Subject: Small six-axis arm for glass handling

Hello,

We supply handling modules to machine builders, who bolt them into their own assembly cells. We need a small six-axis industrial arm with a suction plate and a wrist camera, 1,000 a year. It picks cover glasses (60 x 113 x 1 mm, 17 g) from a table top 100 mm above its mounting face. Their centres lie 380 to 450 mm from the arm's upright axis, and the camera looks before each pick.

Some builders will fit their own tools. Reach is 600 mm to the wrist centre. Payload, tool included, is 1 kg at full acceleration, 3 kg in any posture, and 5 kg with the flange down and gentle ramps. Joint speeds from foot to flange are 450, 450, 514, 553, 553 and 720 degrees a second. The arm must swing 150 degrees each way and return to a taught point within 0.05 mm.

The bench has four M10 threads on a 150 mm square. The foot may be 210 mm wide. Behind the upright axis there is 250 mm at bench level for the foot and everything plugged into it, our supply cable aside. Two people lift the arm in, so please stay under 32 kg with tool and camera. The tool flange follows ISO 9409-1-31.5-4-M5.

Power is 200 V from a controller in a separate cabinet. Tools need four air lines for 4 mm tube and a nine-pole D-sub socket near the wrist. Between foot and forearm no cable or hose may hang outside, because it would catch on the cell.

The cells are dry and indoors, and IP40 is enough. When power fails the arm must not sink onto the glass, and it must restart without a homing run.

Regards,
Purchasing, handling modules

## Design

**What the stretched arm asks of its joints**

The hardest standing load is 5 kg on the flange with the arm level. I take the flange level too, which is harsher than the brief. My mass estimates are 4.5 kg for the upper arm, 3 for the elbow, 2.5 for the forearm, and 1.7 for wrist and camera.

The 600 mm could be two 300 mm links with the shoulder axis over the upright axis. The shoulder then holds 9.81 x (4.5 x 0.15 + 3 x 0.30 + 2.5 x 0.48 + 1.7 x 0.62 + 5 x 0.665) = 70 N m. A size 25 strain wave gear is rated at 63.

So I set the shoulder axis 100 mm forward and make both links 250 mm. The same sum gives 9.81 x (4.5 x 0.125 + 3 x 0.25 + 2.5 x 0.40 + 1.7 x 0.52 + 5 x 0.565) = 59 N m. The elbow joint holds 9.81 x (2.5 x 0.15 + 1.7 x 0.27 + 5 x 0.315) = 24 N m, against 25 for a size 20 gear. On these estimates both fit, the elbow barely.

**Gears and motors, joint by joint**

Strain wave gears have almost no backlash, which the 0.05 mm needs. Planetary gears would need a preload to match them. Continuous torque is the lesser of the gear's rating and motor x ratio x 0.7.

- J1 and J2: 400 W, 1.27 N m, belt 1:1, gear 80:1. The motor gives 71 N m and the gear allows 63. Speed is 6,000 x 6 / 80 = 450 degrees a second.
- J3: 150 W, 0.48 N m, belt 28:42, gear 50:1. That gives 25 N m. At 6,500 rpm it reaches 520 degrees a second.
- J4: 100 W, 0.32 N m, belt 32:41, gear 50:1. At full speed the hollow gear's own drag takes 0.15 of the 0.41 N m at its input. That leaves 0.26 x 50 x 0.7 = 9 N m, and I rate it at 7.2. Speed is 562 degrees a second.
- J5: 50 W, belt 25:20, gear 80:1, for 5.4 N m and 562 degrees a second.
- J6: 50 W, belt 21:20, gear 50:1, for 3.7 N m and 756 degrees a second.

The belts let each motor lie beside its gear. In line with J2, the 115 mm motor would stand at least 85 mm outside the shoulder's 94 mm half width. In line under J1 it would block the harness. Each motor sits on a slotted steel plate that moves 1.5 mm each way to tighten the belt.

**Forks that let the harness through**

J2 and J3 each sit between two cheeks. A one-sided joint would be narrower, but these gears have a solid input shaft, so the cables would have to go round them. In the fork, the gear's crossed roller bearing carries one side. A 60 x 78 ball bearing on a hollow steel trunnion carries the other, and the harness passes through the trunnion's 33 mm acetal liner. The ball bearing slides in its seat, so only the gear locates the link sideways. J1 and J4 have hollow gears, lined to 25 and 17 mm.

**A wrist without a motor in it**

A motor in line with J6 would add 57 mm to a 65 mm wrist and put 0.3 kg at its end. Both wrist motors therefore lie across the forearm. One belt drives J5's gear. The other drives a shaft on the J5 axis and a pair of mitre gears to J6. The price is coupling: one degree at J5 turns the flange by 1/50 degree, which the controller takes out.

**Castings, covers and turned parts**

Base, shoulder, upper arm, elbow, forearm and wrist body are A356 aluminium, gravity die cast. All but the wrist body are hollow and need sand cores, which high-pressure die casting would wash away. Milling them from solid would turn most of each block into chips 1,000 times a year. The process asks for 1 degree of draft from a parting on the middle plane, and walls of about 5 mm. Both seats of the J2 fork, and both of the J3 fork, are bored in one clamping, so that gear and bearing line up.

Covers are injection moulded flame-retardant ABS, 2.5 mm thick. Motor plates are laser cut. Shafts, hubs and trunnions are turned and ground C45, and the tool flange is 42CrMo4, since its threads are only 5.5 mm long.

**End stops**

J1 stops at 170.7 degrees on a hardened 8 mm pin 68 mm from the axis. Peak torque puts 137 / 0.068 = 2.0 kN on it. With a 4 mm lever that is about 160 MPa of bending. J2 and J3 stop on urethane before any cover touches.

**Holding and finding the glass**

Six 6 mm cups stand on a 100 x 50 mm pattern, so their rims span 106 x 56 mm. That leaves 3.5 and 2 mm of glass at the edges, and the camera must correct the pick to better than 2 mm. At 0.6 bar of vacuum they hold 6 x 21.2 mm² x 0.06 N/mm² = 7.6 N; the glass weighs 0.17 N.

A hose wound round J6 would limit its turn. Instead the tool hub turns in a fixed collar between two lip seals, with the vacuum between them. At 0.13 N/mm and a friction of 0.3 they drag about 0.2 N m, of J6's 3.7.

**Cables, hoses and memory**

The harness coils in the column and runs inside to a hump on the forearm with four 4 mm air ports and the D-sub socket. It lies loose over each joint, so that every wire twists on its own. Only the tool's two cables and vacuum hose run outside, clipped along the forearm. A lithium cell under the shoulder hood keeps the six absolute encoders counting. J2, J3 and J5 have spring-applied brakes.

**Building and servicing it**

The J1 gear goes into its ring and the ring onto the base. The shoulder follows. The upper arm is lowered between the cheeks, the gear enters from one side, and its output screws are tightened through the opposite bore before the trunnion closes it. The elbow slides in from the front and is joined in the same way, and the forearm is bolted to the J4 gear. The wrist is built on the bench and slid into its fork. The harness is threaded after all drives are in. Then the covers close, and tool and camera go on last. Changing the J1 or J4 belt means drawing the harness back, because it passes through both loops.

**Check against the brief**

The model that follows doesn't yet have the changes asked for below. All of them must be in it before release.

- Reach: met, 100 + 250 + 250 = 600 mm.
- Payload: at 5 kg the standing torques come to 60 of 63 N m and 24 of 25, with the brakes asked for below; J6's adds only 0.15 x 9.81 x 0.14 = 0.2 N m at the elbow. Both margins rest on my mass estimates, so the links must be weighed to confirm them. At 3 kg with the flange level, J5's 5.4 N m allows the load's centre about 105 mm beyond the flange. Full acceleration with 1 kg and the gentle ramps with 5 kg are to be tested.
- Speed: met for J3 to J6 by the sums above, not yet shown for J1 and J2. Their 450 turns the size 25 gears at 6,000 rpm, and catalogues usually stop at about 5,600 with grease. The gear maker must approve the higher speed, or these gears must change. J6 loses up to 11 when J5 runs flat out too, so a 20-tooth motor pulley, good for 720, would fall short there. With 21 teeth J6 reaches 720 x 21 / 20 = 756 with J5 at rest, and 745 when both run flat out.
- Glass at 380 to 450 mm: met. With the flange down the arm picks from about 261 to 590 mm. With the wrist 170 mm above its picking height, the camera sees parts from about 365 mm outward. The near part of a table is not served.
- Swing: 170 degrees each way in this model. Whether the end stops asked for below leave the 150 must still be worked out.
- Return within 0.05 mm: to be tested.
- Bench, foot and rear room: met. Four 11 mm holes on a 150 mm square take the M10 screws. The foot is 180 mm wide, of 210 allowed, and the longest plug screws end 214 mm behind the axis, of 250.
- Mass: 28 kg estimated, to be weighed.
- Flange, 200 V supply, air and socket: met, with four M5 threads on a 31.5 mm circle, 200 V motors, four 4 mm ports and nine poles. Our own tool occupies the D-sub socket and one air line. Inside the arm the air hoses narrow to 3 mm outside and 2.1 mm inside, which limits their flow.
- No outside lines up to the forearm: met.
- IP40: the hood's gaps are 0.6 mm; to be tested with the 1 mm wire.
- Power failure: missed, and to be tested once every joint that needs a brake has one. J4 and J6 have no brakes. They rely on gear friction when the wrist is bent sideways or a load hangs beside the flange's axis. With 3 kg centred 105 mm beyond a sideways flange, J4 carries 3 x 9.81 x 0.17 = 5 N m, and its friction holds only about 0.06 x 50 = 3 N m. Both motors must get spring brakes too, for which room and wiring have to be worked out; the pair adds about 0.3 kg, and 1 N m at J2, which has 4 to spare.
- Restart without homing: the encoders allow it while the cell lasts. How long that is isn't shown; it must be worked out from the cell's capacity and the encoders' draw, and a date for changing the cell set.

Two weak spots stay open. If the weighed links use up the elbow's thin torque margin, they must get lighter or J3 a larger gear and a stronger motor, since both now end at 25 N m. The harness wears where J4 cycles its full 200 degrees each way, so its life there must be tested, and J4's range cut if it is too short. I don't accept that the end stops are not sized for a runaway at full speed. They must be worked out and tested to catch the arm with its rated load at that speed; longer buffers may cost J1 some of its 20 degrees beyond the brief. After such a crash, stop and gear must be inspected.

design.py (build123d, millimetres) builds the pieces and their assembly, and ends with product, the parts list, where each made piece names the folder of its shop programs. Its other words: bodies: what moves as one, the first standing still; joins: how the copies of a body hold; joints: a tree, each at 0 in the pose drawn; couples: gears, screws, belts and cables; order: each copy with the way it comes from, and how far; show: about six seconds of the product at work; stands: false if it is held, hung or bolted down; mounted: what a wall, door or bench holds; yearly: how many are made in a year; spec: the ratings, loads, sizes and flows of such a product; drives: what moves each axis; tools: tool points with their payload; harnesses: wires and cables with their ends, holds and runs, cut to length; tolerances: datums, sizes and fits that matter, by piece. Part 1 of 5:

FILE: design.py
"""Six-axis industrial arm, 600 mm reach, with suction plate, wrist camera and work table."""
import functools
import itertools
import math
from collections import defaultdict, namedtuple

from build123d import *


# ---------------------------------------------------------------- axes and pose
J2_X, J2_Z = -100, 320
UPPER_ARM, FOREARM, WRIST = 250, 250, 65
LEAN = 0.5  # upper arm, back from upright
DROOP = 34.5  # forearm, below level
UP, DOWN, NEAR, FAR, REAR, FRONT = (0, 0, 1), (0, 0, -1), (0, -1, 0), (0, 1, 0), (1, 0, 0), (-1, 0, 0)
SIDES = (-1, 1)
ON_FLOOR = (Align.CENTER, Align.CENTER, Align.MIN)

# ---------------------------------------------------------------- shop practice
DRAFT, MOULD_DRAFT = 1, 1.5
WALL, RIM, SKIN = 5, 4, 2.5  # cast wall, rim under a cover, moulded wall
COVE, CREASE = SKIN / 2, 25  # radius inside a moulding, wherever its walls turn by more than so many degrees
LEAD_IN, EDGE_BREAK, CAST_EDGE, REAM_ROOM = 0.5, 0.3, 0.5, 0.6
SLIP, TIGHT, PRESS, NIP = 0.04, 0.04, 0.03, 0.03  # a spigot's play, a stem's and a dowel's interference, what a clamped bearing ring stands proud
K5, FLOAT, END_FLOAT = 0.003, 0.01, 0.1  # a ball bearing is tight on its shaft and slides in its seat; a pair has end float
REGISTER, LIGHT_PRESS = 0.006, 0.01  # play of the ground spigots that centre the wrist and its gear sets; interference of small steel parts
SHIM_SHEET, THIN_SHEET, PANEL_SHEET, PLATE, HEAVY_PLATE, BLOCK_PLATE = 1.21, 1.52, 1.9, 3.04, 4.76, 7.94
PITCH = {2.5: 0.45, 3: 0.5, 4: 0.7, 5: 0.8, 6: 1, 8: 1.25}
CLEAR = {2.5: 2.9, 3: 3.4, 4: 4.5, 5: 5.5, 6: 6.6}
CAP_HEAD = {2.5: (4.5, 2), 3: (5.5, 2.5), 4: (7, 3), 5: (8.5, 4), 6: (10, 5)}  # ISO 4762: head, key
KEYS = {5: (2, 1.2, 1), 8: (2, 1.2, 1), 12: (4, 2.5, 1.8), 14: (5, 3, 2.3)}  # DIN 6885, by shaft: side, depth in the shaft, depth in the hub
BUTTON_HEAD = {2.5: (4.7, 1.4, 1.5), 3: (5.7, 1.65, 2), 4: (7.6, 2.2, 2.5), 5: (9.5, 2.75, 3)}  # ISO 7380: head, height, key

# ---------------------------------------------------------------- bought drives
Unit = namedtuple("Unit", "od ft pcd n m body depth outz outd opcd on om bore shaft ind ipcd tail ratio")
J1_UNIT = Unit(115, 9, 102, 12, 4, 90, 27.5, 21, 76, 57, 12, 4, 29, 35, 42, 35.5, 33.5, 80)
J2_UNIT = Unit(94, 7, 87, 16, 3, 80, 4, 33, 56, 34, 8, 6, 0, 14, 17, 0, 17, 80)
J3_UNIT = Unit(78, 7, 71, 12, 3, 64, 4, 24, 48, 34, 8, 5, 0, 12, 15, 0, 19, 50)
J4_UNIT = Unit(84, 7, 74, 12, 3, 64, 28.5, 20, 54, 44, 12, 4, 21, 26, 33, 27, 35.5, 50)
PILOT = 2  # each output sits this deep in its link
Motor = namedtuple("Motor", "side flange pilot pcd m stator brake encoder shaft reach pulley end_sockets", defaults=[False])  # pulley: flange face to the belt's middle
J1_MOTOR = Motor(60, 6, 50, 70, 5, 63, 0, 22, 14, 26, 18.5)
J2_MOTOR = Motor(60, 6, 50, 70, 5, 63, 30, 22, 14, 26, 18.5)
J3_MOTOR = Motor(40, 5, 30, 46, 4, 62, 27, 16, 8, 27, 20.5, end_sockets=True)  # they face the far cheek's window
J4_MOTOR = Motor(38, 5, 30, 45, 3, 54, 0, 15, 8, 13.5, 9.9)
J5_MOTOR = Motor(38, 5, 30, 45, 3, 42, 21, 15, 8, 13.5, 9.9)
SMALL_MOTOR = Motor(38, 5, 30, 45, 3, 42, 0, 15, 8, 13.5, 9.9)  # J6
Belt = namedtuple("Belt", "motor driven teeth width")  # HTD 3M
J1_BELT, J2_BELT, J3_BELT = Belt(60, 60, 118, 9), Belt(60, 60, 136, 9), Belt(28, 42, 142, 9)
J4_BELT, J5_BELT, J6_BELT = Belt(32, 41, 65, 6), Belt(25, 20, 96, 6), Belt(21, 20, 93, 6)
BELT_PITCH, BELT_BACK, BELT_LAND = 3, 0.8, 0.38
GROOVE_D, GROOVE_DEPTH, GROOVE_TIP = 1.8, 1.22, 0.3  # HTD 3M groove, ISO 13050
TENSION = 1.5  # a motor plate slides so far each way
FLAT = 0.5  # depth of a shaft's flat
KEY_LENGTH = {6: 6, 9: 10}  # by the belt's width
SET_OD, SET_PCD, SET_RING, SET_LENGTH, SET_CUP, SET_BOSS, SET_BOSS_PCD, SET_BORE = 50, 44, 4.5, 11, 35.6, 23, 17, 11  # flat strain wave set, size 14
CUP_FLOOR, CUP_DOWEL, CUP_DOWEL_PCD, J5_DOWEL_L, J6_DOWEL_L = 2, 3, 18.5, 14, 8  # two diamond pins key each cup: 1.2 kN each at the J5 motor's 21.5 N m, without friction
DIAMOND_HEAD, DIAMOND_PLAY = 2.5, 0.02  # length of a cup pin's head, and a diamond head's play
SET_ROOM = 38  # the cup flexes out to 36.3
MITRE_MODULE, MITRE_TEETH, MITRE_BACK, MITRE_FACE, MITRE_HUB, MITRE_SCREW, MITRE_SHIM = 0.8, 20, 16, 3.6, 12, 13, 0.5
SIDE_BEARING, WRIST_BEARING, FLANGE_BEARING, SHAFT_BEARING, PINION_BEARING = (60, 78, 10), (30, 37, 4), (25, 41, 8), (5, 13, 4), (8, 19, 6)
PULLEY_BEARING, TIP_BEARING, FLANGE_SEAL, SWIVEL_SEAL, WRIST_SHIM = (5, 16, 5), (4, 9, 4), (30, 37, 4), (40, 47, 4), 0.5
SIDE_JOURNAL, WRIST_JOURNAL, FLANGE_JOURNAL, PINION_JOURNAL = SIDE_BEARING[0] + 4 * K5, WRIST_BEARING[0] + 2 * K5, FLANGE_BEARING[0] + K5, PINION_BEARING[0] + K5
LONG_POST, CLIP_POST, POST, STANDOFF = 40, 25, 20, 5  # lengths of the harness's posts and the short standoffs
WASHER, POST_WASHER = {3: (7, 0.5, 3.2), 4: (9, 0.8, 4.3), 5: (10, 1, 5.3)}, (12, 1)  # ISO 7089 by thread, and ISO 7093 for M4: outside, thickness, bore
STOP_PIN, LONG_PIN, BUFFER_D, BUFFER_H = 8, 20, 12, 7  # an end stop: a hardened dowel in a urethane collar
SETTING_PIN, SMALL_SETTING_PIN = 4, 3  # at a joint's zero, a pin passes through reamed holes in both its links
MARK_R, MARK_H = 2.5, 1  # the small cast ribs by which a joint is lined up by eye
EARTH_FACE, EARTH_SPOT, EARTH_LUG = 11, 1, 13  # the bare spot face under each casting's earth screw


def pitch_radius(teeth):
    return teeth * BELT_PITCH / (2 * math.pi)


def centres(belt):
    """Distance between the pulleys that an endless belt asks for."""
    a, b = pitch_radius(belt.driven), pitch_radius(belt.motor)
    c = belt.teeth * BELT_PITCH / 2
    for _ in range(20):
        slant = math.asin((a - b) / c)
        c = (belt.teeth * BELT_PITCH - a * (math.pi + 2 * slant) - b * (math.pi - 2 * slant)) / (2 * math.cos(slant))
    return c


def polar(r, angle, centre=(0, 0)):
    return centre[0] + r * math.cos(math.radians(angle)), centre[1] + r * math.sin(math.radians(angle))


def circle_of(n, pcd, centre=(0, 0), start=None):
    """A bolt circle; by default it straddles the first axis."""
    return [polar(pcd / 2, (180 / n if start is None else start) + k * 360 / n, centre) for k in range(n)]


def pairs(*spots):
    return [(a, s * b) for a, b in spots for s in SIDES]


def pairs_across(*spots):
    return [(s * a, b) for a, b in spots for s in SIDES]


def sleeve_screws(unit):
    return circle_of(2, unit.bore + 8)


# ---------------------------------------------------------------- base
FOOT, FOOT_T, FOOT_R, FOOT_BOLTS, FOOT_HOLE, FOOT_DOWEL_Y = 180, 14, 12, 150, 11, 52
FOOT_EDGE, FOOT_SINK = 1.5, 14
FOOT_SINK_Z, FOOT_DOWEL_Z = (FOOT_T + (FOOT / 2 - y) * math.tan(math.radians(DRAFT)) for y in (FOOT_BOLTS / 2, FOOT_DOWEL_Y))
COLUMN_R, COLUMN_TOP_R, COLUMN_TOP, COLUMN_WALL, COLUMN_FLANGE = 81.5, 79, 171, 7, 14
BOX_END, BOX_HALF, BOX_EAVE, BOX_ROOF_HALF, BOX_ROOF, BOX_BACK = 157, 63, 114, 47, 158, 8
PAD_W, PAD_H, PAD_Z, PAD_Y, PAD_HOLES = 90, 18, 156, 80, 75
BASE_FLOOR, HATCH_DEPTH = 12, 4
FEED_RIB, FEED_RIBS = 20, [polar(77, a) for a in (90, 180, 270)]  # inside the column, they feed its flange from the foot as it freezes
HATCH_SCREWS = pairs((-47, 47), (60, 53.5), (145, 45))
PANEL_SCREWS = pairs_across((55, 16), (55, 105), (39, 148))
PANEL_FACE = BOX_END + PANEL_SHEET
MAIN_PORT, BRAKE_PORT, USER_PORT, EARTH_PORT = (-27, 51), (-24, 116), (25, 116), (30, 45)
AIR_PORTS = [(y, 86) for y in (-42, -27, -12, 3)]
ARM_HOSE, ENCODER_CABLE = 3, 2.2  # inside the arm, hoses and cables are fine enough for the loop at J4
BULKHEAD, AIR_THREAD = 8, 5  # threads of the panel's and the port block's fittings
RING_TOP, RING_POCKET, RING_SPIGOT, RING_FLOOR, RING_PCD = 188, 120, 130, 9, 144
RING_DOWEL, RING_DOWEL_L, RING_DOWELS = 5, 20, [(-RING_PCD / 2, 0)]  # the spigot centres the ring, and one dowel clocks it
STOP_R = 68
RING_STOPS = pairs(polar(STOP_R + 2, 140))  # for the user's own stops, which narrow J1's range
J1_SETTING, BASE_EARTH = (54, 46), (130, 41, 22)
J1_OUT = 174
J1_SEAT = J1_OUT - J1_UNIT.outz
J1_BELT_Z = J1_SEAT - J1_UNIT.tail - 2.5
J1_MOTOR_X, J1_MOTOR_Z = centres(J1_BELT), J1_BELT_Z - J1_MOTOR.pulley
J1_SLOTS = pairs((-16, 40), (16, 40))
RAIL_Z, RAIL_Y = J1_MOTOR_Z + HEAVY_PLATE, 34

# ---------------------------------------------------------------- shoulder
J2 = (J2_X, J2_Z)
PEANUT_TILT, HUB_R, LOBE_R, LOBE_FROM, LOBE_TO, WAIST_R = -38, 56, 50, 92, 117, 55
PEANUT_SCREWS = [(0, 52, 90), (0, -52, -90), (LOBE_TO, 46, 90), (LOBE_TO, -46, -90)]  # along, across, way of the notch
CHEEK_IN, CHEEK_FLOOR, SEAM, COVER_H, COVER_BEVEL, NOTCH = 58, 65.5, 80, 14, 7, 7
NECK_FRONT, NECK_REAR, NECK_TOP, NECK_IN, DECK_LOW, DECK = -66, 56, 300, 52, 196, 203
NECK_BROW, NECK_CHIN = (-6, NECK_TOP), (-51, 278)  # the slope that the upper arm leans back over
HOOD_GAP = 0.6  # between the hood's open edges and the casting, for IP40
NECK = [(NECK_FRONT, DECK_LOW), (NECK_REAR + 1, DECK_LOW), (NECK_REAR - HOOD_GAP, 285.7), (32.5, NECK_TOP), NECK_BROW, NECK_CHIN, (NECK_FRONT, 246)]
TAIL_X, TAIL_HALF, HOOD_HALF = 80, 30, 57
TURRET_R, TURRET_IN, TURRET_FLOOR = 58, 42, 8
STOP_LUG, STOP_LUG_LOW, STOP_LUG_TOP, FLUTE_R = 10, 189, 206, 18  # the lug meets the ring's stop at 170.7 degrees
BUMPERS, BUMPER_Z, BUMPER_D, BUMPER_H, BUMPER_LUG = pairs((-14, 45)), 290, 12, 12, 8.5  # the upper arm lands on them at 65.5 degrees
HOOD_SCREWS, HOOD_RECESS = pairs((21, 44)), 10
SHOULDER_MOUNTS = [(49, 254), (49, 214)]
MOUNT_THREAD, MOUNT_BOSS_R, MOUNT_BOSS_H = 5.5, 4.5, 3  # they end blind, in bosses
J2_SETTING, SHOULDER_EARTH = 47.5, (-36, CHEEK_FLOOR, 294)
J2_SEAT, J2_BOSS, BELT_Y = 64, 70, 82.5
J2_MOTOR_AT = polar(centres(J2_BELT), PEANUT_TILT, J2)
J2_SLOTS = [polar(37.5, a) for a in (0, 78, 180, 270)]  # each clear of the belt
BOARD_X, BOARD_T, BOARD_HOLE, BOARD_HOLES = 54, 1.6, 3.2, [(-3, -39), (-3, 39), (15, 0)]
CELL_X, CELL_PEGS = -0.5, 17  # the cell holder
BOARD = [(-22, -43), (4, -43), (20, -24), (20, 24), (4, 43), (-22, 43)]

# ---------------------------------------------------------------- upper arm: origin on J2, z along it
J3 = (0, UPPER_ARM)
ARM_HALF, FORK_IN, CROTCH_R, SCOOP_R, SCOOP_ANGLE = 57, 54.5, 98, 71, 39
CAST_GAP = 2.5  # between a link's raw flank and its fork; only the trunnion's machined boss stands closer
ARM_FLANK, ELBOW_FLANK, TRUNNION_BOSS = CHEEK_IN - CAST_GAP, FORK_IN - CAST_GAP, 33
SCOOP_START, SCOOP_FULL = 44, 62  # from J3 along the folded forearm
HUMP_WAY_R, HUMP_WAY_SUNK, HUMP_WAY_END = 70, 5.5, 99  # the port hood's way in the front scoop: radius, offset toward the barrel, end
OBLONG_R, OBLONG_HALF, OBLONG_WAIST, OBLONG_LOW, OBLONG_CORNER = 48, 48.5, 46, 63, 35
OBLONG_SCREWS = [(44, UPPER_ARM, 0), (-44, UPPER_ARM, 180), (44, 131, 0), (-44, 131, 180)]
ARM_EDGE, ARM_MARK_Z, ARM_MARK_END = 0.9, 111, 72
OBLONG_FLOOR, OBLONG_CREASE, OBLONG_STEP = 63.5, 30, (146, 160)
J3_SEAT, J3_BOSS, ARM_IN, WINDOW_STOCK = 62, 67, 49, 1.5
J2_STOP, ARM_EARTH = (-42, 67), (0, OBLONG_FLOOR, 178)  # the stop meets the shoulder's far cheek at 161 degrees forward
J2_OUT, J3_OUT = J2_SEAT + J2_UNIT.ft - J2_UNIT.outz, J3_SEAT + J3_UNIT.ft - J3_UNIT.outz
J2_WEB, J3_WEB = 8, 7  # walls that the output screws clamp
J3_MOTOR_AT = (0, UPPER_ARM - centres(J3_BELT))
J3_SLOTS = pairs_across((30, 4), (30, 24))
TRUNNION_SPIGOT, TRUNNION_BORE, TRUNNION_PCD, TRUNNION_L, TRUNNION_SUNK = 45, 39, 52, 15, 3.2

# ---------------------------------------------------------------- elbow and forearm: origin on J3, x rearward along J4
ELBOW_FRONT, ELBOW_REAR, ELBOW_HALF, ELBOW_TOP, KEEL, CAP_END = -60, 48, 53.5, 62, -73, 90
ELBOW_SECTION = [(0, KEEL - 0.7), (35, KEEL), (38, -49), (50, -37), (ELBOW_FLANK, -22), (ELBOW_FLANK, 22), (48, 41), (32, 58), (24, ELBOW_TOP), (0, ELBOW_TOP + 0.5)]
CAP_SCREWS = [(37, 44, 45), (-37, 44, 135), (29, -67, -45), (-29, -67, -135)]
ELBOW_PLUGS = [(-41, -45, 42), (-51, -49, 26)]
LAMP_AT, ELBOW_MOUNTS = (38, 18), pairs((-15, 12), (20, -12))
J3_LUG, J3_LUG_R, J3_LUG_H, STOP_PAD = (162, 179), (50.5, 59.5), 8.5, 6.35  # a lug on the elbow, with a pad of urethane rubber, 95 Shore A, on each end
J3_STOP_ANGLES = (-51.5, 226)  # there the pads meet the ends of a land on the far cheek, and can give 2.4 degrees before a cover touches
J3_SETTING, J4_SETTING, J5_SETTING = (-39, -19), (35, -33), 22
ELBOW_EARTH, FORE_EARTH = (40, -2, 50), (-82, -36, -27)
FORE_REAR, FORE_FRONT, FORE_HALF, FORE_TOP, FORE_CROWN, FORE_IN = -61, -177, 43, 43.5, 46, 39.5
J4_OUT, J4_WEB, J4_PAD, SLEEVE_FLANGE = FORE_REAR - PILOT, 8.5, (17, 28, 1.5), 32  # the milled pad under the output screws: half width, half height, rise
J4_FACE, FORE_ROOM = J4_OUT - J4_WEB, (FORE_FRONT + 13, J4_OUT - J4_WEB + J4_PAD[2])
J4_SEAT = J4_OUT + J4_UNIT.outz
J4_BELT_X = J4_SEAT + J4_UNIT.tail + 1
J4_MOTOR_X, J4_MOTOR_Z = J4_BELT_X + J4_MOTOR.pulley, -centres(J4_BELT)
J4_SLOTS = pairs_across((25, -4), (25, 12))
J4_SCREWS = [polar(J4_UNIT.opcd / 2, s * a) for s in SIDES for a in (60, 90, 120)]  # a straight driver with a 250 mm blade reaches these between the fork's bosses
ACCESS, ACCESS_D = pairs((0, 19.5)), 30  # its way through the forearm's front wall
J5 = (-FOREARM, 0)
TIP_R, GAP_HALF, CHANNEL, WRIST_SEAT, WRIST_MOTOR_Z = 30, 31, 35, 29, 19.5
J5_MOTOR_AT = (-FOREARM + math.sqrt(centres(J5_BELT) ** 2 - WRIST_MOTOR_Z**2), WRIST_MOTOR_Z)
J6_MOTOR_AT = (-FOREARM + math.sqrt(centres(J6_BELT) ** 2 - WRIST_MOTOR_Z**2), -WRIST_MOTOR_Z)
WRIST_SLOTS = [(-25, -9), (-25, 0), *pairs((25, 9))]  # the front screws stand between the belt's runs
WRIST_BELT_Y = WRIST_SEAT + SMALL_MOTOR.pulley
NEAR_BOSS, FAR_BOSS, J5_SEAT, J5_CAP, WRIST_LIP = 15, 23, 27.5, 3, 35
BULGE_H, BULGE_SCREWS = 11, [(-66.5, 0, 0), (-172, 38.5, 135), (-172, -38.5, -135)]
BULGE_FLAT = (31, 38)  # half the height of the cover's face, front and rear
CHEEK_SCREWS = [polar(27.6, a, J5) for a in (62, -62, 155, -155)] + pairs((-183, 36))
CHEEK_FACE = FORE_HALF + THIN_SHEET
HUMP_FRONT, HUMP_HALF, HUMP_TOP_HALF, HUMP_TOP = -97, 36, 29, 66
HUMP_SCREWS, HUMP_AIR, HUMP_SOCKET = pairs((-76, 38.5)), pairs_across((21, 57), (26.5, 49)), (0, 54)

# ---------------------------------------------------------------- wrist, tool and camera: origin at the wrist centre, flange down
WRIST_R, WRIST_FLAT, WRIST_PLAY, J5_MARK = 29.5, 28, 0.5, 173
BARREL, BARREL_TOP, J6_SEAT, BARREL_SEAM, BARREL_END, BARREL_PCD = 60, -28.5, -35, -37.5, -56, 55
RELIEF_R = TIP_R + 1  # the barrel is hollowed round the fork's bosses, which leaves 5.5 of thread for each screw of the J6 ring
CUP_DOWELS, BODY_DOWELS = (circle_of(2, CUP_DOWEL_PCD, start=s * 30) for s in SIDES)  # seen from the cup, and from what it drives
PINION_TOP, PINION_LOW, RETAINER_D, RETAINER_EAR, RETAINER_PLAY = -17, -32, 31, 6.5, 0.5
RETAINER_SCREWS = circle_of(3, 40, start=90)  # in ears, where a driver passes the wave generator
J6_BEARING_Z = J6_SEAT - SET_LENGTH - SHIM_SHEET
FLANGE_D, FLANGE_T, FLANGE_PCD, FLANGE_RECESS, FLANGE_DOWEL = 40, 5.5, 31.5, 20, 5  # ISO 9409-1-31.5-4-M5
TOOL_HUB_TOP, TOOL_TOP, TOOL_SIZE, TOOL_T = -60.5, -79, (150, 100), HEAVY_PLATE
TOOL_PIN_L, TOOL_PIN_HEAD = 10, 4.5
TOOL_UNDER = TOOL_TOP - SHIM_SHEET - TOOL_T
SWIVEL_SCREWS, SWIVEL_SUNK, SWIVEL_GAP = circle_of(3, 53.5, start=0), 2.7, 0.6
SWIVEL_HOLE, SWIVEL_COUNTERBORE = 2.7, 4.9  # ISO 273 fine for M2.5, so the shank keeps the head clear; 0.8 of wall stays on each side
STEMS, STEM_D, STEM_L = pairs((-50, 25), (0, 25), (50, 25)), 6, 27
SHELF_TOP, SHELF_T, SHELF, SHELF_HOLE = -20, 8, 80, 56
UPRIGHT_X, UPRIGHT_T, UPRIGHT_LOW, UPRIGHT_TOP, BRACKET_W = -61, 10, -48, 70, 28
CAMERA_X, CAMERA, CAMERA_LOW, CAMERA_TOP, LENS_D, LENS_L, BLOCK_H = -112, 32, 14, 56, 30, 26, 25
LIGHT_D, LIGHT_BORE, LIGHT_H, LIGHT_PCD = 80, 40, 15, 68
TABLE_X, TABLE_D, TABLE_H = -307, 350, 100
GLASS, GLASS_OFFSET = (60, 113, 1), 80

# ---------------------------------------------------------------- modelling helpers
Holes = namedtuple("Holes", "kind at out d depth name")  # kind: drill, ream, tap, pocket, or fit (bored, with a lead-in)


def at_x(x, spots):
    return [(x, y, z) for y, z, *_ in spots]


def at_y(y, spots):
    return [(x, y, z) for x, z, *_ in spots]


def at_z(z, spots):
    return [(x, y, z) for x, y, *_ in spots]


def shifted(spots, by):
    return [(a + by[0], b + by[1]) for a, b in spots]


def facing(at, out, x=None):
    return Location(Plane(origin=at, z_dir=out, x_dir=x or (FAR if abs(out[0]) > 0.9 else REAR)))


def sink(table):
    """Cuts a table of holes into the piece that is being built."""
    hanging = (Align.CENTER, Align.CENTER, Align.MAX)
    for h in table:
        with Locations(*[facing(p, h.out) for p in h.at]):
            Cylinder(h.d / 2, h.depth, align=hanging, mode=Mode.SUBTRACT)
            if h.kind == "tap":
                Cylinder((h.d - PITCH[h.d]) / 2, h.depth + 2 * PITCH[h.d], align=hanging, mode=Mode.SUBTRACT)
            if h.kind == "ream":
                Cylinder(h.d / 2 - 0.1, h.depth + REAM_ROOM, align=hanging, mode=Mode.SUBTRACT)
            if h.kind == "fit":
                Cone(h.d / 2 - LEAD_IN, h.d / 2 + LEAD_IN, 2 * LEAD_IN, align=hanging, mode=Mode.SUBTRACT)


def earth_holes(at, out, depth=9):
    return [Holes("pocket", [at], out, EARTH_FACE, EARTH_SPOT, "earth face"), Holes("tap", [tuple(Vector(at) - Vector(out) * EARTH_SPOT)], out, 4, depth, "earth screw")]


def prism(sketch, start, end, draft=0, plane=Plane.XY):
    """The sketch drawn from one height over the plane to another, narrowing by the draft."""
    face = sketch.faces()[0]
    solid = extrude(face if face.normal_at().Z > 0 else -face, abs(end - start), taper=draft, mode=Mode.PRIVATE).solid()
    return plane.offset(start).location * (solid if end > start else solid.mirror(Plane.XY))


def across(sketch, y0, y1, draft=0):
    """A side outline (x, z), drawn from y0 to y1."""
    return prism(sketch, -y0, -y1, draft, Plane.XZ)


def along(sketch, x0, x1, draft=0):
    """A cross section (y, z), drawn from x0 to x1."""
    return prism(sketch, x0, x1, draft, Plane.YZ)


def parted(sketch, half):
    """A side outline with its draft to both sides of the parting."""
    return across(sketch, 0, half, DRAFT).fuse(across(sketch, 0, -half, DRAFT))


def outline(points, inset=0, corner=0):
    with BuildSketch() as s:
        turn = sum(a[0] * b[1] - a[1] * b[0] for a, b in zip(points, [*points[1:], points[0]]))
        Polygon(*(points if turn > 0 else points[::-1]), align=None)
        if inset:
            offset(amount=-inset, kind=Kind.INTERSECTION)
        if corner:
            fillet(s.vertices(), corner)
    return s.sketch


def symmetric(half):
    return [*half, *[(-a, b) for a, b in half[::-1] if a]]


def window(a0, a1, b0, b1, corner=0):
    return outline([(a0, b0), (a1, b0), (a1, b1), (a0, b1)], corner=corner)


def disc(r, centre=(0, 0)):
    with BuildSketch() as s:
        with Locations(centre[:2]):
            Circle(r)
    return s.sketch


def tongue(spot, width, length=20):
    """A round-ended strip from (x, y) outward at an angle."""
    with BuildSketch() as s:
        with Locations(polar(length / 2, spot[2], spot)):
            SlotCenterToCenter(length, width, rotation=spot[2])
    return s.sketch


def mark(r, angle, centre, y0, y1):
    """A rib on a side outline, r from the centre."""
    return across(disc(MARK_R, polar(r + MARK_H - MARK_R, angle, centre)), y0, y1, DRAFT)


def creases(solid, angle):
    """The edges at which the skin turns by more than the angle."""
    normals = defaultdict(list)
    for face in solid.faces():
        for edge in face.edges():
            normals[edge].append(face.normal_at(edge @ 0.5))
    return [edge for edge, ways in normals.items() if ways[0].get_angle(ways[-1]) > angle]


def turned(profile):
    """Revolves a half section of (diameter, z) corners."""
    revolve(Plane.XZ * outline([(d / 2, z) for d, z in profile]), Axis.Z)


def rod(d, low, high, at=(0, 0), mode=Mode.ADD):
    with Locations((*at, low)):
        Cylinder(d / 2, high - low, align=ON_FLOOR, mode=mode)


def hexagon(flats, low, high, mode=Mode.ADD):
    add(prism(outline(circle_of(6, flats / math.cos(math.pi / 6))), low, high), mode=mode)


# ================================================================ castings, all parted on y = 0
BOX_SECTION = symmetric([(BOX_HALF - 3, 0), (BOX_HALF, 3), (BOX_HALF, BOX_EAVE), (BOX_ROOF_HALF, BOX_ROOF), (0, BOX_ROOF + 1)])
PANEL_WINDOW = symmetric([(50, 26), (50, 112), (38, 140)])


def hatch(grow):
    """The opening under the base, or the plate that shuts it"""
    with BuildSketch() as s:
        Circle(60 + 1.4 * grow)
        add(window(0, 139 + 1.4 * grow, -49 - grow, 49 + grow))
        fillet(s.vertices(), 11)
    return s.sketch


@functools.cache
def base_outside():
    half, crown = FOOT / 2, FOOT / 2 * math.tan(math.radians(DRAFT))
    with BuildPart() as p:
        with BuildSketch() as plan:
            Polygon((half + crown, 0), (half, half), (-half, half), (-half - crown, 0), (-half, -half), (half, -half), align=None)
            fillet([v for v in plan.vertices() if abs(v.Y) > 1], FOOT_R)
        extrude(amount=2 * FOOT_T)
        add(parted(window(-FOOT, FOOT, -FOOT_T, FOOT_T + crown), FOOT / 2 + 1), mode=Mode.INTERSECT)
        split(bisect_by=Plane.XZ)
        fillet([edge for edge in p.edges() if edge.center().Z > FOOT_T - 1 and abs(edge.center().Y) > 1], FOOT_EDGE)
        mirror(about=Plane.XZ)
        turned([(0, 1), (2 * COLUMN_R, 1), (2 * COLUMN_TOP_R, COLUMN_TOP), (0, COLUMN_TOP)])
        add(along(outline(BOX_SECTION), 0, BOX_END))
        add(parted(window(-PAD_W / 2 - 1, PAD_W / 2 + 1, PAD_Z - PAD_H / 2 - 1, PAD_Z + PAD_H / 2 + 1, 3), PAD_Y))
        chamfer([edge for edge in p.edges() if abs(abs(edge.center().Y) - PAD_Y) < 0.001], CAST_EDGE)
        add(parted(outline([(70, BOX_ROOF - 2), (106, BOX_ROOF - 2), (100, BOX_ROOF + 4), (70, BOX_ROOF + 4)]), 8))  # lug on the roof
    return p.part


@functools.cache
def base_room(past=1):
    """The core, running out through bottom, top and rear"""
    top, neck = COLUMN_TOP - COLUMN_FLANGE, RING_SPIGOT - 6
    with BuildPart() as p:
        add(along(outline(BOX_SECTION, WALL), 0, BOX_END - BOX_BACK))
        split(bisect_by=Plane.XY.offset(BASE_FLOOR))
        for s in SIDES:  # rails for the motor plate
            add(along(outline([(s * RAIL_Y, RAIL_Z), (s * BOX_HALF, RAIL_Z), (s * BOX_HALF, RAIL_Z + 10), (s * RAIL_Y, RAIL_Z + 9)]), J1_MOTOR_X - 24, J1_MOTOR_X + 24), mode=Mode.SUBTRACT)
        turned([(0, BASE_FLOOR), (2 * (COLUMN_R - COLUMN_WALL), BASE_FLOOR), (2 * (COLUMN_TOP_R - COLUMN_WALL), top - 2), (neck, top), (neck, COLUMN_TOP + past), (0, COLUMN_TOP + past)])
        for spot in FEED_RIBS:
            rod(FEED_RIB, BASE_FLOOR, top, spot, Mode.SUBTRACT)
        add(prism(hatch(0), -past, BASE_FLOOR + 1))
        add(prism(tongue((*BASE_EARTH[:2], 90), EARTH_LUG), BASE_EARTH[2], BASE_EARTH[2] + 8), mode=Mode.SUBTRACT)
        add(along(outline(PANEL_WINDOW, corner=6), BOX_END - BOX_BACK - 1, BOX_END + past))
    return p.part


BASE_HOLES = [
    Holes("drill", at_z(0, pairs((-FOOT_BOLTS / 2, FOOT_BOLTS / 2), (FOOT_BOLTS / 2, FOOT_BOLTS / 2))), DOWN, FOOT_HOLE, FOOT_T + 1, "foot bolts"),
    Holes("ream", at_z(0, pairs((-FOOT_BOLTS / 2, FOOT_DOWEL_Y))), DOWN, 6, FOOT_T + 1, "foot dowels"),
    Holes("tap", at_z(HATCH_DEPTH, HATCH_SCREWS), DOWN, 4, 10, "bottom plate"),
    Holes("tap", at_z(RAIL_Z, shifted(J1_SLOTS, (J1_MOTOR_X, 0))), DOWN, 5, 12, "motor plate"),
    Holes("fit", [(0, 0, COLUMN_TOP)], UP, RING_SPIGOT, COLUMN_FLANGE + 4, "ring seat"),
    Holes("tap", at_z(COLUMN_TOP, circle_of(8, RING_PCD)), UP, 5, 11, "ring"),
    Holes("ream", at_z(COLUMN_TOP, RING_DOWELS), UP, RING_DOWEL - PRESS, RING_DOWEL_L / 2, "ring dowels"),
    Holes("tap", at_x(BOX_END, PANEL_SCREWS), REAR, 4, 10, "panel"),
    *[Holes("tap", at_y(s * PAD_Y, pairs_across((PAD_HOLES / 2, PAD_Z))), (0, s, 0), 8, 9, "side pad") for s in SIDES],
    *[Holes("tap", [(0, s * PAD_Y, PAD_Z)], (0, s, 0), 5, 7, "side pad, middle") for s in SIDES],
    *earth_holes(BASE_EARTH, DOWN),
]


def make_base():
    with BuildPart() as p:
        add(base_outside())
        add(base_room(), mode=Mode.SUBTRACT)
        add(prism(hatch(9), 0, HATCH_DEPTH), mode=Mode.SUBTRACT)
        sink(BASE_HOLES)
        with Locations(*at_z(FOOT_SINK_Z, BASE_HOLES[0].at)):
            Cone(FOOT_SINK / 2 - 2, FOOT_SINK / 2 + 2, 4, mode=Mode.SUBTRACT)
    return p.part


def peanut(inset=0):
    """Outline of the shoulder's cheeks: J2 at the origin, the motor along x."""
    with BuildSketch() as s:
        Circle(HUB_R - inset)
        with Locations(((LOBE_FROM + LOBE_TO) / 2, 0)):
            SlotCenterToCenter(LOBE_TO - LOBE_FROM, 2 * (LOBE_R - inset))
        fillet([v for v in s.vertices() if 30 < v.X < 70 and abs(v.Y) > 1], WAIST_R + inset)
    return s.sketch


def less_bosses(sketch, spots, width):
    """A cheek's pocket: its outline less the bosses for the cover's screws"""
    with BuildSketch() as s:
        add(sketch)
        for spot in spots:
            add(tongue(spot, width), mode=Mode.SUBTRACT)
    return s.sketch


ON_SHOULDER = Pos(*J2) * Rot(0, 0, PEANUT_TILT)
DECK_PLAN = [(0, -HOOD_HALF), (NECK_REAR + 2, -HOOD_HALF), (TAIL_X, -TAIL_HALF), (TAIL_X + 0.6, 0), (TAIL_X, TAIL_HALF), (NECK_REAR + 2, HOOD_HALF), (0, HOOD_HALF)]
SHOULDER_SCREWS = [tuple((ON_SHOULDER * Pos(x, y)).position)[:2] for x, y, _ in PEANUT_SCREWS]
NECK_ROOM = [(NECK_FRONT + 8, DECK), (TAIL_X, DECK), (TAIL_X, NECK_TOP + 2), (-34, NECK_TOP + 2), (NECK_FRONT + 8, 247)]
SHOULDER_POSTS, NECK_POST = [(-60, 266)], (7, 45.5, DECK)
BOARD_SPOTS = shifted(BOARD_HOLES, (BOARD_X, 0))


def shoulder_windows():
    """For the motor in the near cheek and for the harness in the far one"""
    (x, z), reach = J2_MOTOR_AT, J2_MOTOR.side / 2 + 2.5
    return [across(window(x - reach, x + reach, z - reach, z + reach, 8), -NECK_IN + 1, -CHEEK_FLOOR), across(disc(41, (x + 2, z - 2)) & window(NECK_FRONT, NECK_REAR, DECK, z + reach - 2), NECK_IN - 1, CHEEK_FLOOR)]


@functools.cache
def shoulder_casting():
    with BuildPart() as p:
        add(prism(outline(DECK_PLAN), DECK_LOW, DECK))
        add(across(outline(NECK), -CHEEK_IN, CHEEK_IN))
        add(parted(window(NECK_FRONT, 2 * TAIL_X, DECK_LOW, J2_Z), CHEEK_IN), mode=Mode.INTERSECT)
        add(across(outline(NECK_ROOM), -NECK_IN, NECK_IN), mode=Mode.SUBTRACT)
        for x, y in HOOD_SCREWS:  # lugs under the hood
            add(prism(tongue((x, y, math.copysign(90, y)), HOOD_RECESS, 8), NECK_TOP - SKIN - 8, NECK_TOP - SKIN))
        for x, y in BUMPERS:
            add(prism(tongue((x, y, math.copysign(90, y)), BUMPER_D - 2, 7), BUMPER_Z - BUMPER_LUG, BUMPER_Z))
        rod(2 * TURRET_R - 1, J1_OUT - PILOT, DECK_LOW + 3)
        rod(2 * TURRET_IN, J1_OUT + TURRET_FLOOR + 2, DECK + 1, mode=Mode.SUBTRACT)
        add(prism(tongue((-STOP_R, 0, 0), STOP_LUG, 2), DECK_LOW, STOP_LUG_TOP))
        add(prism(tongue((-STOP_R, 0, 0), STOP_LUG, 12), STOP_LUG_LOW, DECK_LOW + 1))
        add(prism(outline([(-STOP_R + 2, 0), *pairs((-STOP_R + 2 + STOP_LUG, STOP_LUG))]), STOP_LUG_LOW, DECK_LOW + 1))  # its buttress
        rod(2 * FLUTE_R, STOP_LUG_TOP, NECK_TOP, (NECK_FRONT + 3.5 - FLUTE_R, 0), Mode.SUBTRACT)  # flute over the stop lug
        for s in SIDES:
            add([across(disc(MOUNT_BOSS_R, spot), s * NECK_IN, s * (NECK_IN - MOUNT_BOSS_H), 5) for spot in SHOULDER_MOUNTS])
            add(across(ON_SHOULDER * peanut(-0.4), s * CHEEK_IN, s * SEAM, DRAFT))
            add(across(ON_SHOULDER * less_bosses(peanut(RIM), PEANUT_SCREWS, 7), s * SEAM, s * CHEEK_FLOOR, MOULD_DRAFT), mode=Mode.SUBTRACT)
        add(mark(HUB_R + 0.4, 180, J2, -CHEEK_IN, -J2_SEAT))
        add(across(disc(SIDE_BEARING[1] / 2 + 4, J2), CHEEK_FLOOR, J2_BOSS, 3))
        add(shoulder_windows(), mode=Mode.SUBTRACT)
    return p.part


def cheek_holes(centre, unit, seat, floor, boss, inner):
    """A fork's bores: the reducer in the near cheek, the floating ball bearing in the far one"""
    return [
        Holes("pocket", at_y(-floor, [centre]), NEAR, unit.od + 1, floor - seat, "reducer face"),
        Holes("fit", at_y(-seat, [centre]), NEAR, unit.body, seat - inner + 1, "reducer seat"),
        Holes("tap", at_y(-seat, circle_of(unit.n, unit.pcd, centre)), NEAR, unit.m, seat - inner + 1.5, "reducer"),
        Holes("fit", at_y(boss, [centre]), FAR, SIDE_BEARING[1] + SLIP / 2, boss - inner + 1, "bearing seat"),
    ]


def hub_holes(unit, half, out, web):
    """What a link between two cheeks has for the reducer's output and for the trunnion"""
    return [
        Holes("pocket", [(0, -half, 0)], NEAR, unit.body + 2, half - out - PILOT, "room for the reducer"),
        Holes("fit", [(0, -out - PILOT, 0)], NEAR, unit.outd, PILOT, "output pilot"),
        Holes("drill", at_y(-out, circle_of(unit.on, unit.opcd)), NEAR, CLEAR[unit.om], web + 3, "output screws"),
        Holes("fit", [(0, half, 0)], FAR, TRUNNION_SPIGOT, 10, "trunnion seat"),
        Holes("pocket", [(0, -out + web + 2, 0)], FAR, TRUNNION_SPIGOT - 0.5, 2, "face under the output screws"),
        Holes("tap", at_y(half, circle_of(6, TRUNNION_PCD, start=0)), FAR, 3, 10, "trunnion"),
        Holes("ream", [(0, -out + web, 0)], FAR, 10, half - out + web, "datum on the axis"),
    ]


SHOULDER_HOLES = [
    *cheek_holes(J2, J2_UNIT, J2_SEAT, CHEEK_FLOOR, J2_BOSS, CHEEK_IN),
    Holes("tap", at_y(-J2_SEAT, shifted(J2_SLOTS, J2_MOTOR_AT)), NEAR, 4, 8.5, "motor plate"),
    *[Holes("tap", at_y(s * SEAM, SHOULDER_SCREWS), (0, s, 0), 3, 7, "cover") for s in SIDES],
    Holes("tap", at_y(CHEEK_FLOOR, SHOULDER_POSTS), FAR, 4, 9, "tie post"),
    Holes("fit", [(0, 0, J1_OUT - PILOT)], DOWN, J1_UNIT.outd, PILOT, "output pilot"),
    Holes("fit", [(0, 0, J1_OUT)], DOWN, J1_UNIT.bore + 1, TURRET_FLOOR + 3, "sleeve seat"),
    Holes("tap", at_z(J1_OUT, sleeve_screws(J1_UNIT)), DOWN, 2.5, TURRET_FLOOR + 3, "sleeve"),
    Holes("pocket", [(0, 0, J1_OUT + TURRET_FLOOR + 2)], UP, 70, 2, "face under the output screws"),
    Holes("drill", at_z(J1_OUT, circle_of(J1_UNIT.on, J1_UNIT.opcd)), DOWN, CLEAR[J1_UNIT.om], TURRET_FLOOR + 3, "output screws"),
    Holes("ream", at_z(DECK_LOW, [J1_SETTING]), DOWN, SETTING_PIN, DECK - DECK_LOW, "J1 setting pin"),
    Holes("ream", [(J2_X, CHEEK_FLOOR, J2_Z + J2_SETTING)], FAR, SETTING_PIN, CHEEK_FLOOR - CHEEK_IN, "J2 setting pin"),
    Holes("tap", at_z(BUMPER_Z, BUMPERS), UP, 4, BUMPER_LUG + 1, "bumpers"),
    *[Holes("tap", at_y(s * CHEEK_IN, SHOULDER_MOUNTS), (0, s, 0), 3, MOUNT_THREAD, "user mounts") for s in SIDES],
    *earth_holes(SHOULDER_EARTH, FAR),
    Holes("tap", at_z(DECK_LOW, BOARD_SPOTS), DOWN, 3, 9, "board"),
    Holes("tap", [NECK_POST], UP, 4, 7, "tie post"),
    Holes("tap", at_z(NECK_TOP - SKIN, HOOD_SCREWS), UP, 3, 9.5, "hood"),
]


def j2_plate(grow=0):
    return Rot(0, 0, PEANUT_TILT) * (disc(43.5 + grow) & window(-LOBE_R, LOBE_R, -40.4 - grow, 40.4 + grow))


def make_shoulder():
    with BuildPart() as p:
        add(shoulder_casting())
        add(across(Pos(*J2_MOTOR_AT) * j2_plate(TENSION), -J2_SEAT, -SEAM), mode=Mode.SUBTRACT)
        sink(SHOULDER_HOLES)
    return p.part


def oblong(inset=0):
    """Outline of the upper arm's cheeks, which steps in to a slight waist."""
    low, half, r, knee = OBLONG_LOW + inset, OBLONG_HALF - inset, OBLONG_R - inset, OBLONG_LOW + OBLONG_CORNER
    heel = OBLONG_HALF - OBLONG_CORNER
    with BuildSketch() as s:
        with BuildLine():
            Line((-heel, low), (heel, low))
            ThreePointArc((r, UPPER_ARM), (0, UPPER_ARM + r), (-r, UPPER_ARM))
            for k in SIDES:
                RadiusArc((k * heel, low), (k * half, knee), -k * (OBLONG_CORNER - inset))
                step = k * (OBLONG_WAIST - inset), OBLONG_STEP[1]
                side = Line((k * half, knee), (k * half, OBLONG_STEP[0]))
                for end, way in ((side @ 1, 1), (Vector(step), -1)):
                    TangentArc(end, (side @ 1 + Vector(step)) / 2, tangent=(0, way))
                TangentArc(step, (k * r, UPPER_ARM), tangent=(0, 1))
        make_face()
    return s.sketch


def arm_profile(inset=0):
    with BuildSketch() as s:
        r, half, top = HUB_R + 1 - inset, OBLONG_HALF + 0.5 - inset, UPPER_ARM - 70
        with BuildLine():
            ThreePointArc(polar(r, 175), (0, -r), polar(r, 5))
            Polyline(polar(r, 5), (half, 98), (half - 2.5, top), (2.5 - half, top), (-half, 98), polar(r, 175))
        make_face()
    return s.sketch


def elbow_sweep(grow=0):
    """The crotch for the elbow, and at each end of J3's travel a scoop in which the forearm can roll."""
    with BuildPart() as scoop:
        turned([(0, SCOOP_START - grow), (2 * FORK_IN - 1 + grow, SCOOP_START - grow), (2 * (SCOOP_R + grow), SCOOP_FULL - grow / 2), (2 * (SCOOP_R + grow), UPPER_ARM), (0, UPPER_ARM)])
    with BuildPart() as p:
        add(across(disc(CROTCH_R + grow, J3), -FORK_IN, FORK_IN))
        with Locations(*[Pos(0, 0, UPPER_ARM) * Rot(0, 180 + s * SCOOP_ANGLE, 0) * Rot(0, 0, 90 - s * 90) for s in SIDES]):
            add(scoop.part)
    return p.part


def hump_way(grow=0):
    """The front scoop is deeper under the port hood, so that the pad stops J3 however the forearm is rolled"""
    return Pos(0, 0, UPPER_ARM) * Rot(0, 180 + SCOOP_ANGLE, 0) * prism(disc(HUMP_WAY_R + grow, (-HUMP_WAY_SUNK, 0)), SCOOP_FULL + 2, HUMP_WAY_END + grow)


STOP_WAY = J3_BOSS - WALL


def sector(centre, angles, inset=0):
    return outline([centre, *[polar(2 * CROTCH_R, a, centre) for a in angles]], inset)


def stop_land(inset=0):
    return sector(J3, [end - angle for end, angle in zip(J3_LUG[::-1], J3_STOP_ANGLES)], STOP_PAD + inset)


def stop_ways(grow=0):
    lower = window(-CROTCH_R, CROTCH_R, 0, UPPER_ARM)
    return (disc(J3_LUG_R[1] + WALL + grow, J3) - disc(OBLONG_R + 0.8 - grow, J3) - stop_land(grow)) & lower


def fork_room():
    """The elbow's sweep, with the way of its lug and the land between whose ends it travels"""
    with BuildPart() as p:
        add([elbow_sweep(), hump_way()])
        add(across(stop_land() & disc(J3_LUG_R[1], J3), FORK_IN, SEAM), mode=Mode.SUBTRACT)
        add([across(way, FORK_IN - 1, STOP_WAY) for way in stop_ways().faces()])
    return p.part


RANGE_STOPS = pairs_across((44, 66))  # for the user's own stops, which narrow J2's range
ARM_POSTS = [(17, 122), (-17, 122)]
J3_PLATE = symmetric([(21, -20.5), (36, -3), (36, 31)])


def arm_motor_window(stock=0):
    """Cored small and milled, so that the motor has its whole travel."""
    reach = J3_MOTOR.side / 2 + TENSION + 1 - stock
    return Pos(*J3_MOTOR_AT) * window(-reach, reach, -reach, reach, 5)


def arm_motor_seat():
    return Pos(*J3_MOTOR_AT) * outline(J3_PLATE, -TENSION - 1, 5)

@functools.cache
def upper_arm_room():
    """The core, with a window for the motor and one for the harness"""
    with BuildPart() as p:
        add(across(arm_profile(WALL + 1), -ARM_IN, ARM_IN))
        add(across(disc(J2_UNIT.body / 2 + 6), -ARM_HALF, -J2_OUT + J2_WEB + 2), mode=Mode.SUBTRACT)
        add(across(window(-HUB_R, HUB_R, -HUB_R, 25), -ARM_HALF, -J2_OUT + J2_WEB + 2), mode=Mode.SUBTRACT)
        add(across(oblong(RIM + 4) & window(-50, 50, 90, 160), ARM_IN - 1, FORK_IN - 0.5))
        add([elbow_sweep(RIM), hump_way(RIM)], mode=Mode.SUBTRACT)
        add([across(disc(6, spot), -ARM_HALF, 15 - ARM_FLANK) for spot in RANGE_STOPS], mode=Mode.SUBTRACT)
        add(across(disc(STOP_PIN, J2_STOP), ARM_HALF, ARM_FLANK - LONG_PIN), mode=Mode.SUBTRACT)
        add(across(arm_motor_window(WINDOW_STOCK), -ARM_IN + 1, -OBLONG_FLOOR))
        add(across(oblong(RIM + 2) & window(-50, 50, 0, 104), ARM_IN - 1, OBLONG_FLOOR))
    return p.part


def arm_cheek(side):
    return across(oblong(-0.45), side * FORK_IN, side * SEAM, DRAFT)


@functools.cache
def upper_arm_casting():
    with BuildPart() as p:
        add(parted(arm_profile(), ARM_FLANK))
        chamfer([edge for face in p.faces().filter_by(Axis.Y) for edge in face.edges()], ARM_EDGE)
        add(across(disc(TRUNNION_BOSS), ARM_FLANK, ARM_HALF, 5))
        for s in SIDES:
            add(arm_cheek(s))
            add(across(less_bosses(oblong(RIM), OBLONG_SCREWS, 7), s * SEAM, s * OBLONG_FLOOR, MOULD_DRAFT) - elbow_sweep(WALL), mode=Mode.SUBTRACT)
        add(across((stop_ways(WALL) + disc(SIDE_BEARING[1] / 2 + 6, J3)) & oblong(1), OBLONG_FLOOR, J3_BOSS, 3))  # the bearing's boss, and the wall behind the lug's way
        add([mark(r + 0.5, 180, (0, z), -FORK_IN, -ARM_MARK_END) for r, z in ((OBLONG_R, UPPER_ARM), (OBLONG_HALF, ARM_MARK_Z))])
        add(fork_room(), mode=Mode.SUBTRACT)
        add(upper_arm_room(), mode=Mode.SUBTRACT)
    return p.part


ARM_TOOLING = Holes("drill", at_y(OBLONG_FLOOR, [*pairs_across((10, 159)), (0, 198)]), FAR, CLEAR[6], 2 * OBLONG_FLOOR, "tooling holes")
UPPER_ARM_HOLES = [
    *hub_holes(J2_UNIT, ARM_HALF, J2_OUT, J2_WEB),
    *cheek_holes(J3, J3_UNIT, J3_SEAT, OBLONG_FLOOR, J3_BOSS, FORK_IN),
    Holes("tap", at_y(-J3_SEAT, shifted(J3_SLOTS, J3_MOTOR_AT)), NEAR, 4, 8, "motor plate"),
    *[Holes("tap", at_y(s * SEAM, OBLONG_SCREWS), (0, s, 0), 3, 7, "cover") for s in SIDES],
    Holes("tap", at_y(-ARM_FLANK, RANGE_STOPS), NEAR, 5, 10, "range stops"),
    Holes("ream", at_y(ARM_FLANK, [J2_STOP]), FAR, STOP_PIN - PRESS, LONG_PIN - BUFFER_H, "stop pin"),
    Holes("ream", [(0, ARM_FLANK, J2_SETTING)], FAR, SETTING_PIN, 7, "J2 setting pin"),
    Holes("ream", at_y(J3_BOSS, shifted([J3_SETTING], J3)), FAR, SETTING_PIN, J3_BOSS - FORK_IN, "J3 setting pin"),
    *earth_holes(ARM_EARTH, FAR, 10),
    Holes("tap", at_y(OBLONG_FLOOR, ARM_POSTS), FAR, 4, 11, "tie post"),
]


def make_upper_arm():
    with BuildPart() as p:
        add(upper_arm_casting())
        add([across(arm_motor_seat(), -J3_SEAT, -SEAM), across(arm_motor_window(), 1 - ARM_IN, -J3_SEAT)], mode=Mode.SUBTRACT)
        sink([*UPPER_ARM_HOLES, ARM_TOOLING])
    return p.part


ELBOW_SIDE = [(ELBOW_FRONT - 3, -46), (-28, KEEL - 2), (CAP_END, KEEL - 2), (CAP_END, ELBOW_TOP + 2), (-32, ELBOW_TOP + 2), (ELBOW_FRONT - 3, 45.5)]
J4_LUG_X = J4_MOTOR_X - PLATE
ELBOW_POST = (*ELBOW_MOUNTS[-1], 52)


def j3_lug(stock=0):
    return outline([polar(r, a) for r, ends in zip(J3_LUG_R, (J3_LUG, J3_LUG[::-1])) for a in ends], -stock)


@functools.cache
def elbow_outside():
    with BuildPart() as p:
        add(along(outline(symmetric(ELBOW_SECTION)), ELBOW_FRONT, ELBOW_REAR))
        add(parted(outline(ELBOW_SIDE), SEAM), mode=Mode.INTERSECT)
        fillet([edge for edge in creases(p.part, 70) if ELBOW_FRONT + 1 < edge.center().X < ELBOW_REAR - 1], CAST_EDGE)  # along the keel
        add(parted(disc(39), ELBOW_FLANK))
        add(across(disc(TRUNNION_BOSS), ELBOW_FLANK, ELBOW_HALF, 5))
        add(across(j3_lug(), ELBOW_FLANK, ELBOW_FLANK + J3_LUG_H))
    return p.part


@functools.cache
def elbow_room(past=1):
    """The core, open to the rear"""
    with BuildPart() as p:
        add(along(outline(symmetric(ELBOW_SECTION), WALL), J4_SEAT + 10, ELBOW_REAR + past))
        add(across(disc(39), -SEAM, -J3_OUT + J3_WEB + 2), mode=Mode.SUBTRACT)
        add(across(disc(35), ELBOW_HALF - 8, SEAM), mode=Mode.SUBTRACT)
        for spot in CAP_SCREWS:
            add(along(tongue(spot, 9), ELBOW_REAR - 12, ELBOW_REAR + past), mode=Mode.SUBTRACT)
        for spot in ELBOW_MOUNTS:
            rod(10, ELBOW_POST[2], ELBOW_TOP, spot, Mode.SUBTRACT)
        add(along(tongue((*ELBOW_EARTH[1:], 90), EARTH_LUG), ELBOW_EARTH[0] - 8, ELBOW_EARTH[0]), mode=Mode.SUBTRACT)
        for s in SIDES:  # lugs for the motor plate
            add(along(window(s * 21, s * ELBOW_HALF, J4_MOTOR_Z - 9, J4_MOTOR_Z + 17, 2), J4_LUG_X - 7, J4_LUG_X), mode=Mode.SUBTRACT)
    return p.part


ELBOW_HOLES = [
    *hub_holes(J3_UNIT, ELBOW_HALF, J3_OUT, J3_WEB),
    *[Holes("pocket", [(x, -ELBOW_HALF, z)], NEAR, 11, ELBOW_HALF + y, "plug face") for x, y, z in ELBOW_PLUGS],
    *[Holes("tap", [spot], NEAR, 5, 7, "plug") for spot in ELBOW_PLUGS],
    Holes("pocket", [(ELBOW_FRONT, 0, 0)], FRONT, J4_UNIT.od + 1, J4_SEAT - ELBOW_FRONT, "mouth"),
    Holes("fit", [(J4_SEAT, 0, 0)], FRONT, J4_UNIT.body, 11, "reducer seat"),
    Holes("tap", at_x(J4_SEAT, circle_of(J4_UNIT.n, J4_UNIT.pcd)), FRONT, 3, 7, "reducer"),
    Holes("tap", at_x(ELBOW_REAR, CAP_SCREWS), REAR, 3, 7, "cap"),
    Holes("tap", at_x(J4_LUG_X, shifted(J4_SLOTS, (0, J4_MOTOR_Z))), REAR, 3, 8.5, "motor plate"),
    Holes("tap", at_z(ELBOW_TOP, [LAMP_AT]), UP, 8, 8, "lamp"),
    Holes("tap", at_z(ELBOW_TOP, ELBOW_MOUNTS[:-1]), UP, 4, 6, "user mounts"),
    Holes("tap", at_z(ELBOW_TOP, [ELBOW_POST]), UP, 4, 11.5, "user mount and tie post"),
    Holes("ream", at_y(ELBOW_FLANK, [J3_SETTING]), FAR, SETTING_PIN, 5, "J3 setting pin"),
    Holes("ream", at_x(ELBOW_FRONT, [J4_SETTING]), FRONT, SETTING_PIN, 6, "J4 setting pin"),
    *earth_holes(ELBOW_EARTH, REAR),
]


def make_elbow():
    with BuildPart() as p:
        add(elbow_outside())
        add(elbow_room(), mode=Mode.SUBTRACT)
        split(bisect_by=Plane.XY.offset(ELBOW_TOP), keep=Keep.BOTTOM)
        sink(ELBOW_HOLES)
        chamfer(p.faces().sort_by(Axis.Y)[-1].edges(), EDGE_BREAK)  # the stop lug
    return p.part


def fork_profile(inset=0, rear=FORE_FRONT):
    """Side outline of the fork: a round tip that flares to the forearm's box."""
    r, top = TIP_R - inset, FORE_TOP - inset
    with BuildSketch() as s:
        with BuildLine():
            ThreePointArc((-FOREARM, r), (-FOREARM - r, 0), (-FOREARM, -r))
            for k in SIDES:
                TangentArc((-FOREARM, k * r), (FORE_FRONT + 2, k * top), tangent=(1, 0))
            Line((FORE_FRONT + 2, top), (FORE_FRONT + 2, -top))
        make_face()
        add(window(rear, 0, -SEAM, SEAM), mode=Mode.SUBTRACT)
    return s.sketch


FORE_SECTION = symmetric([(0, -FORE_TOP - 0.8), (FORE_HALF, -FORE_TOP), (FORE_HALF, FORE_TOP), (37, FORE_CROWN + 1)])
FORE_SIDE = [(-50, -50), (-50, FORE_TOP + 0.8), (HUMP_FRONT - 8, FORE_TOP + 0.8), (-140, FORE_CROWN + 0.8), (FORE_FRONT + 3, FORE_CROWN), (FORE_FRONT - 2, FORE_IN), (FORE_FRONT - 2, -50)]
FORE_POST, WINDOW_SILL = (-92, -32, 11), 1.5
HUMP_SEAT = (HUMP_FRONT - 1, FORE_REAR + 1, -FORE_HALF - 1, FORE_HALF + 1)


def belt_channel(side):
    """The milled channel in each cheek, which runs out on its motor's half only"""
    corners = [(-FOREARM, -16), (FORE_FRONT + 3, -31), (FORE_FRONT + 3, -WINDOW_SILL), (FORE_FRONT + 22, -WINDOW_SILL), (FORE_FRONT + 22, 33), (FORE_FRONT + 12, 33), (-FOREARM, 16)]
    with BuildSketch() as s:
        add(disc(SET_OD / 2 + 0.6, J5))
        add(outline([(x, -side * z) for x, z in corners], corner=5))
    return s.sketch


def forearm_window():
    return window(*FORE_ROOM, -FORE_IN, FORE_IN, 3)


def side_windows(side):
    """The near wall is a diagonal web between the motor's window and the plugs'; the far wall is a haunch round the root"""
    front, rear = FORE_ROOM
    if side > 0:
        return [outline([(front, -FORE_IN), (-104, -FORE_IN), (-86, -19), (-86, 19), (-104, FORE_IN), (front, FORE_IN)], corner=3)]
    return [outline([(front, -WINDOW_SILL), (-118, -WINDOW_SILL), (-107, 5), (-107, FORE_IN), (front, FORE_IN)], corner=3), outline([(-134, -FORE_IN), (rear, -FORE_IN), (rear, 9), (-114, -12), (-134, -12)], corner=3)]


def j4_pad(stock=0):
    half, high, _ = J4_PAD
    return along(window(-half, half, -high, high, 5), FORE_ROOM[1], J4_FACE - stock)


def motor_seat(at):
    return window(at[0] - 33, at[0] + 33, at[1] - 15, at[1] + 15, 5)


@functools.cache
def forearm_outside():
    with BuildPart() as p:
        add(along(outline(FORE_SECTION), FORE_FRONT - 5, FORE_REAR))
        add(parted(outline(FORE_SIDE), FORE_HALF + 1), mode=Mode.INTERSECT)
        add(prism(window(*HUMP_SEAT), FORE_TOP, HUMP_TOP), mode=Mode.SUBTRACT)
        for s, boss in zip(SIDES, (NEAR_BOSS, FAR_BOSS)):
            add(across(fork_profile(-0.2, FORE_FRONT + 1.9), s * GAP_HALF, s * FORE_HALF, DRAFT))
            add(across(disc(TIP_R, J5), s * GAP_HALF, s * boss))
        add(mark(TIP_R, J5_MARK - DROOP, J5, -NEAR_BOSS, -NEAR_BOSS - 6))
    return p.part


@functools.cache
def forearm_room(past=1):
    """The core, with windows to both sides, to the fork and under the port hood"""
    with BuildPart() as p:
        add(across(forearm_window(), WALL - FORE_HALF, FORE_HALF - WALL))
        add([across(shape, s * (FORE_HALF - WALL), s * (FORE_HALF + past)) for s in SIDES for shape in side_windows(s)])
        for s, (x, z) in zip(SIDES, (J5_MOTOR_AT, J6_MOTOR_AT)):  # bars for the motor plates
            add(across(window(x + 21.5, x + 31, math.copysign(5, z), math.copysign(FORE_TOP, z), 2), s * (WRIST_SEAT - 7), s * (WRIST_SEAT + 2)), mode=Mode.SUBTRACT)
        add(prism(window(HUMP_FRONT + 4, FORE_ROOM[1], -31, 31, 6), 0, FORE_TOP + past))
        add([j4_pad(), across(disc(6, FORE_POST[::2]), WALL - FORE_HALF, FORE_POST[1], 5)], mode=Mode.SUBTRACT)
        add([along(disc(ACCESS_D / 2, spot), FORE_FRONT - 2, FORE_FRONT + 14) for spot in ACCESS])
        add(across(tongue((*FORE_EARTH[::2], 0), EARTH_LUG), FORE_EARTH[1] + 8, FORE_EARTH[1]), mode=Mode.SUBTRACT)
    return p.part
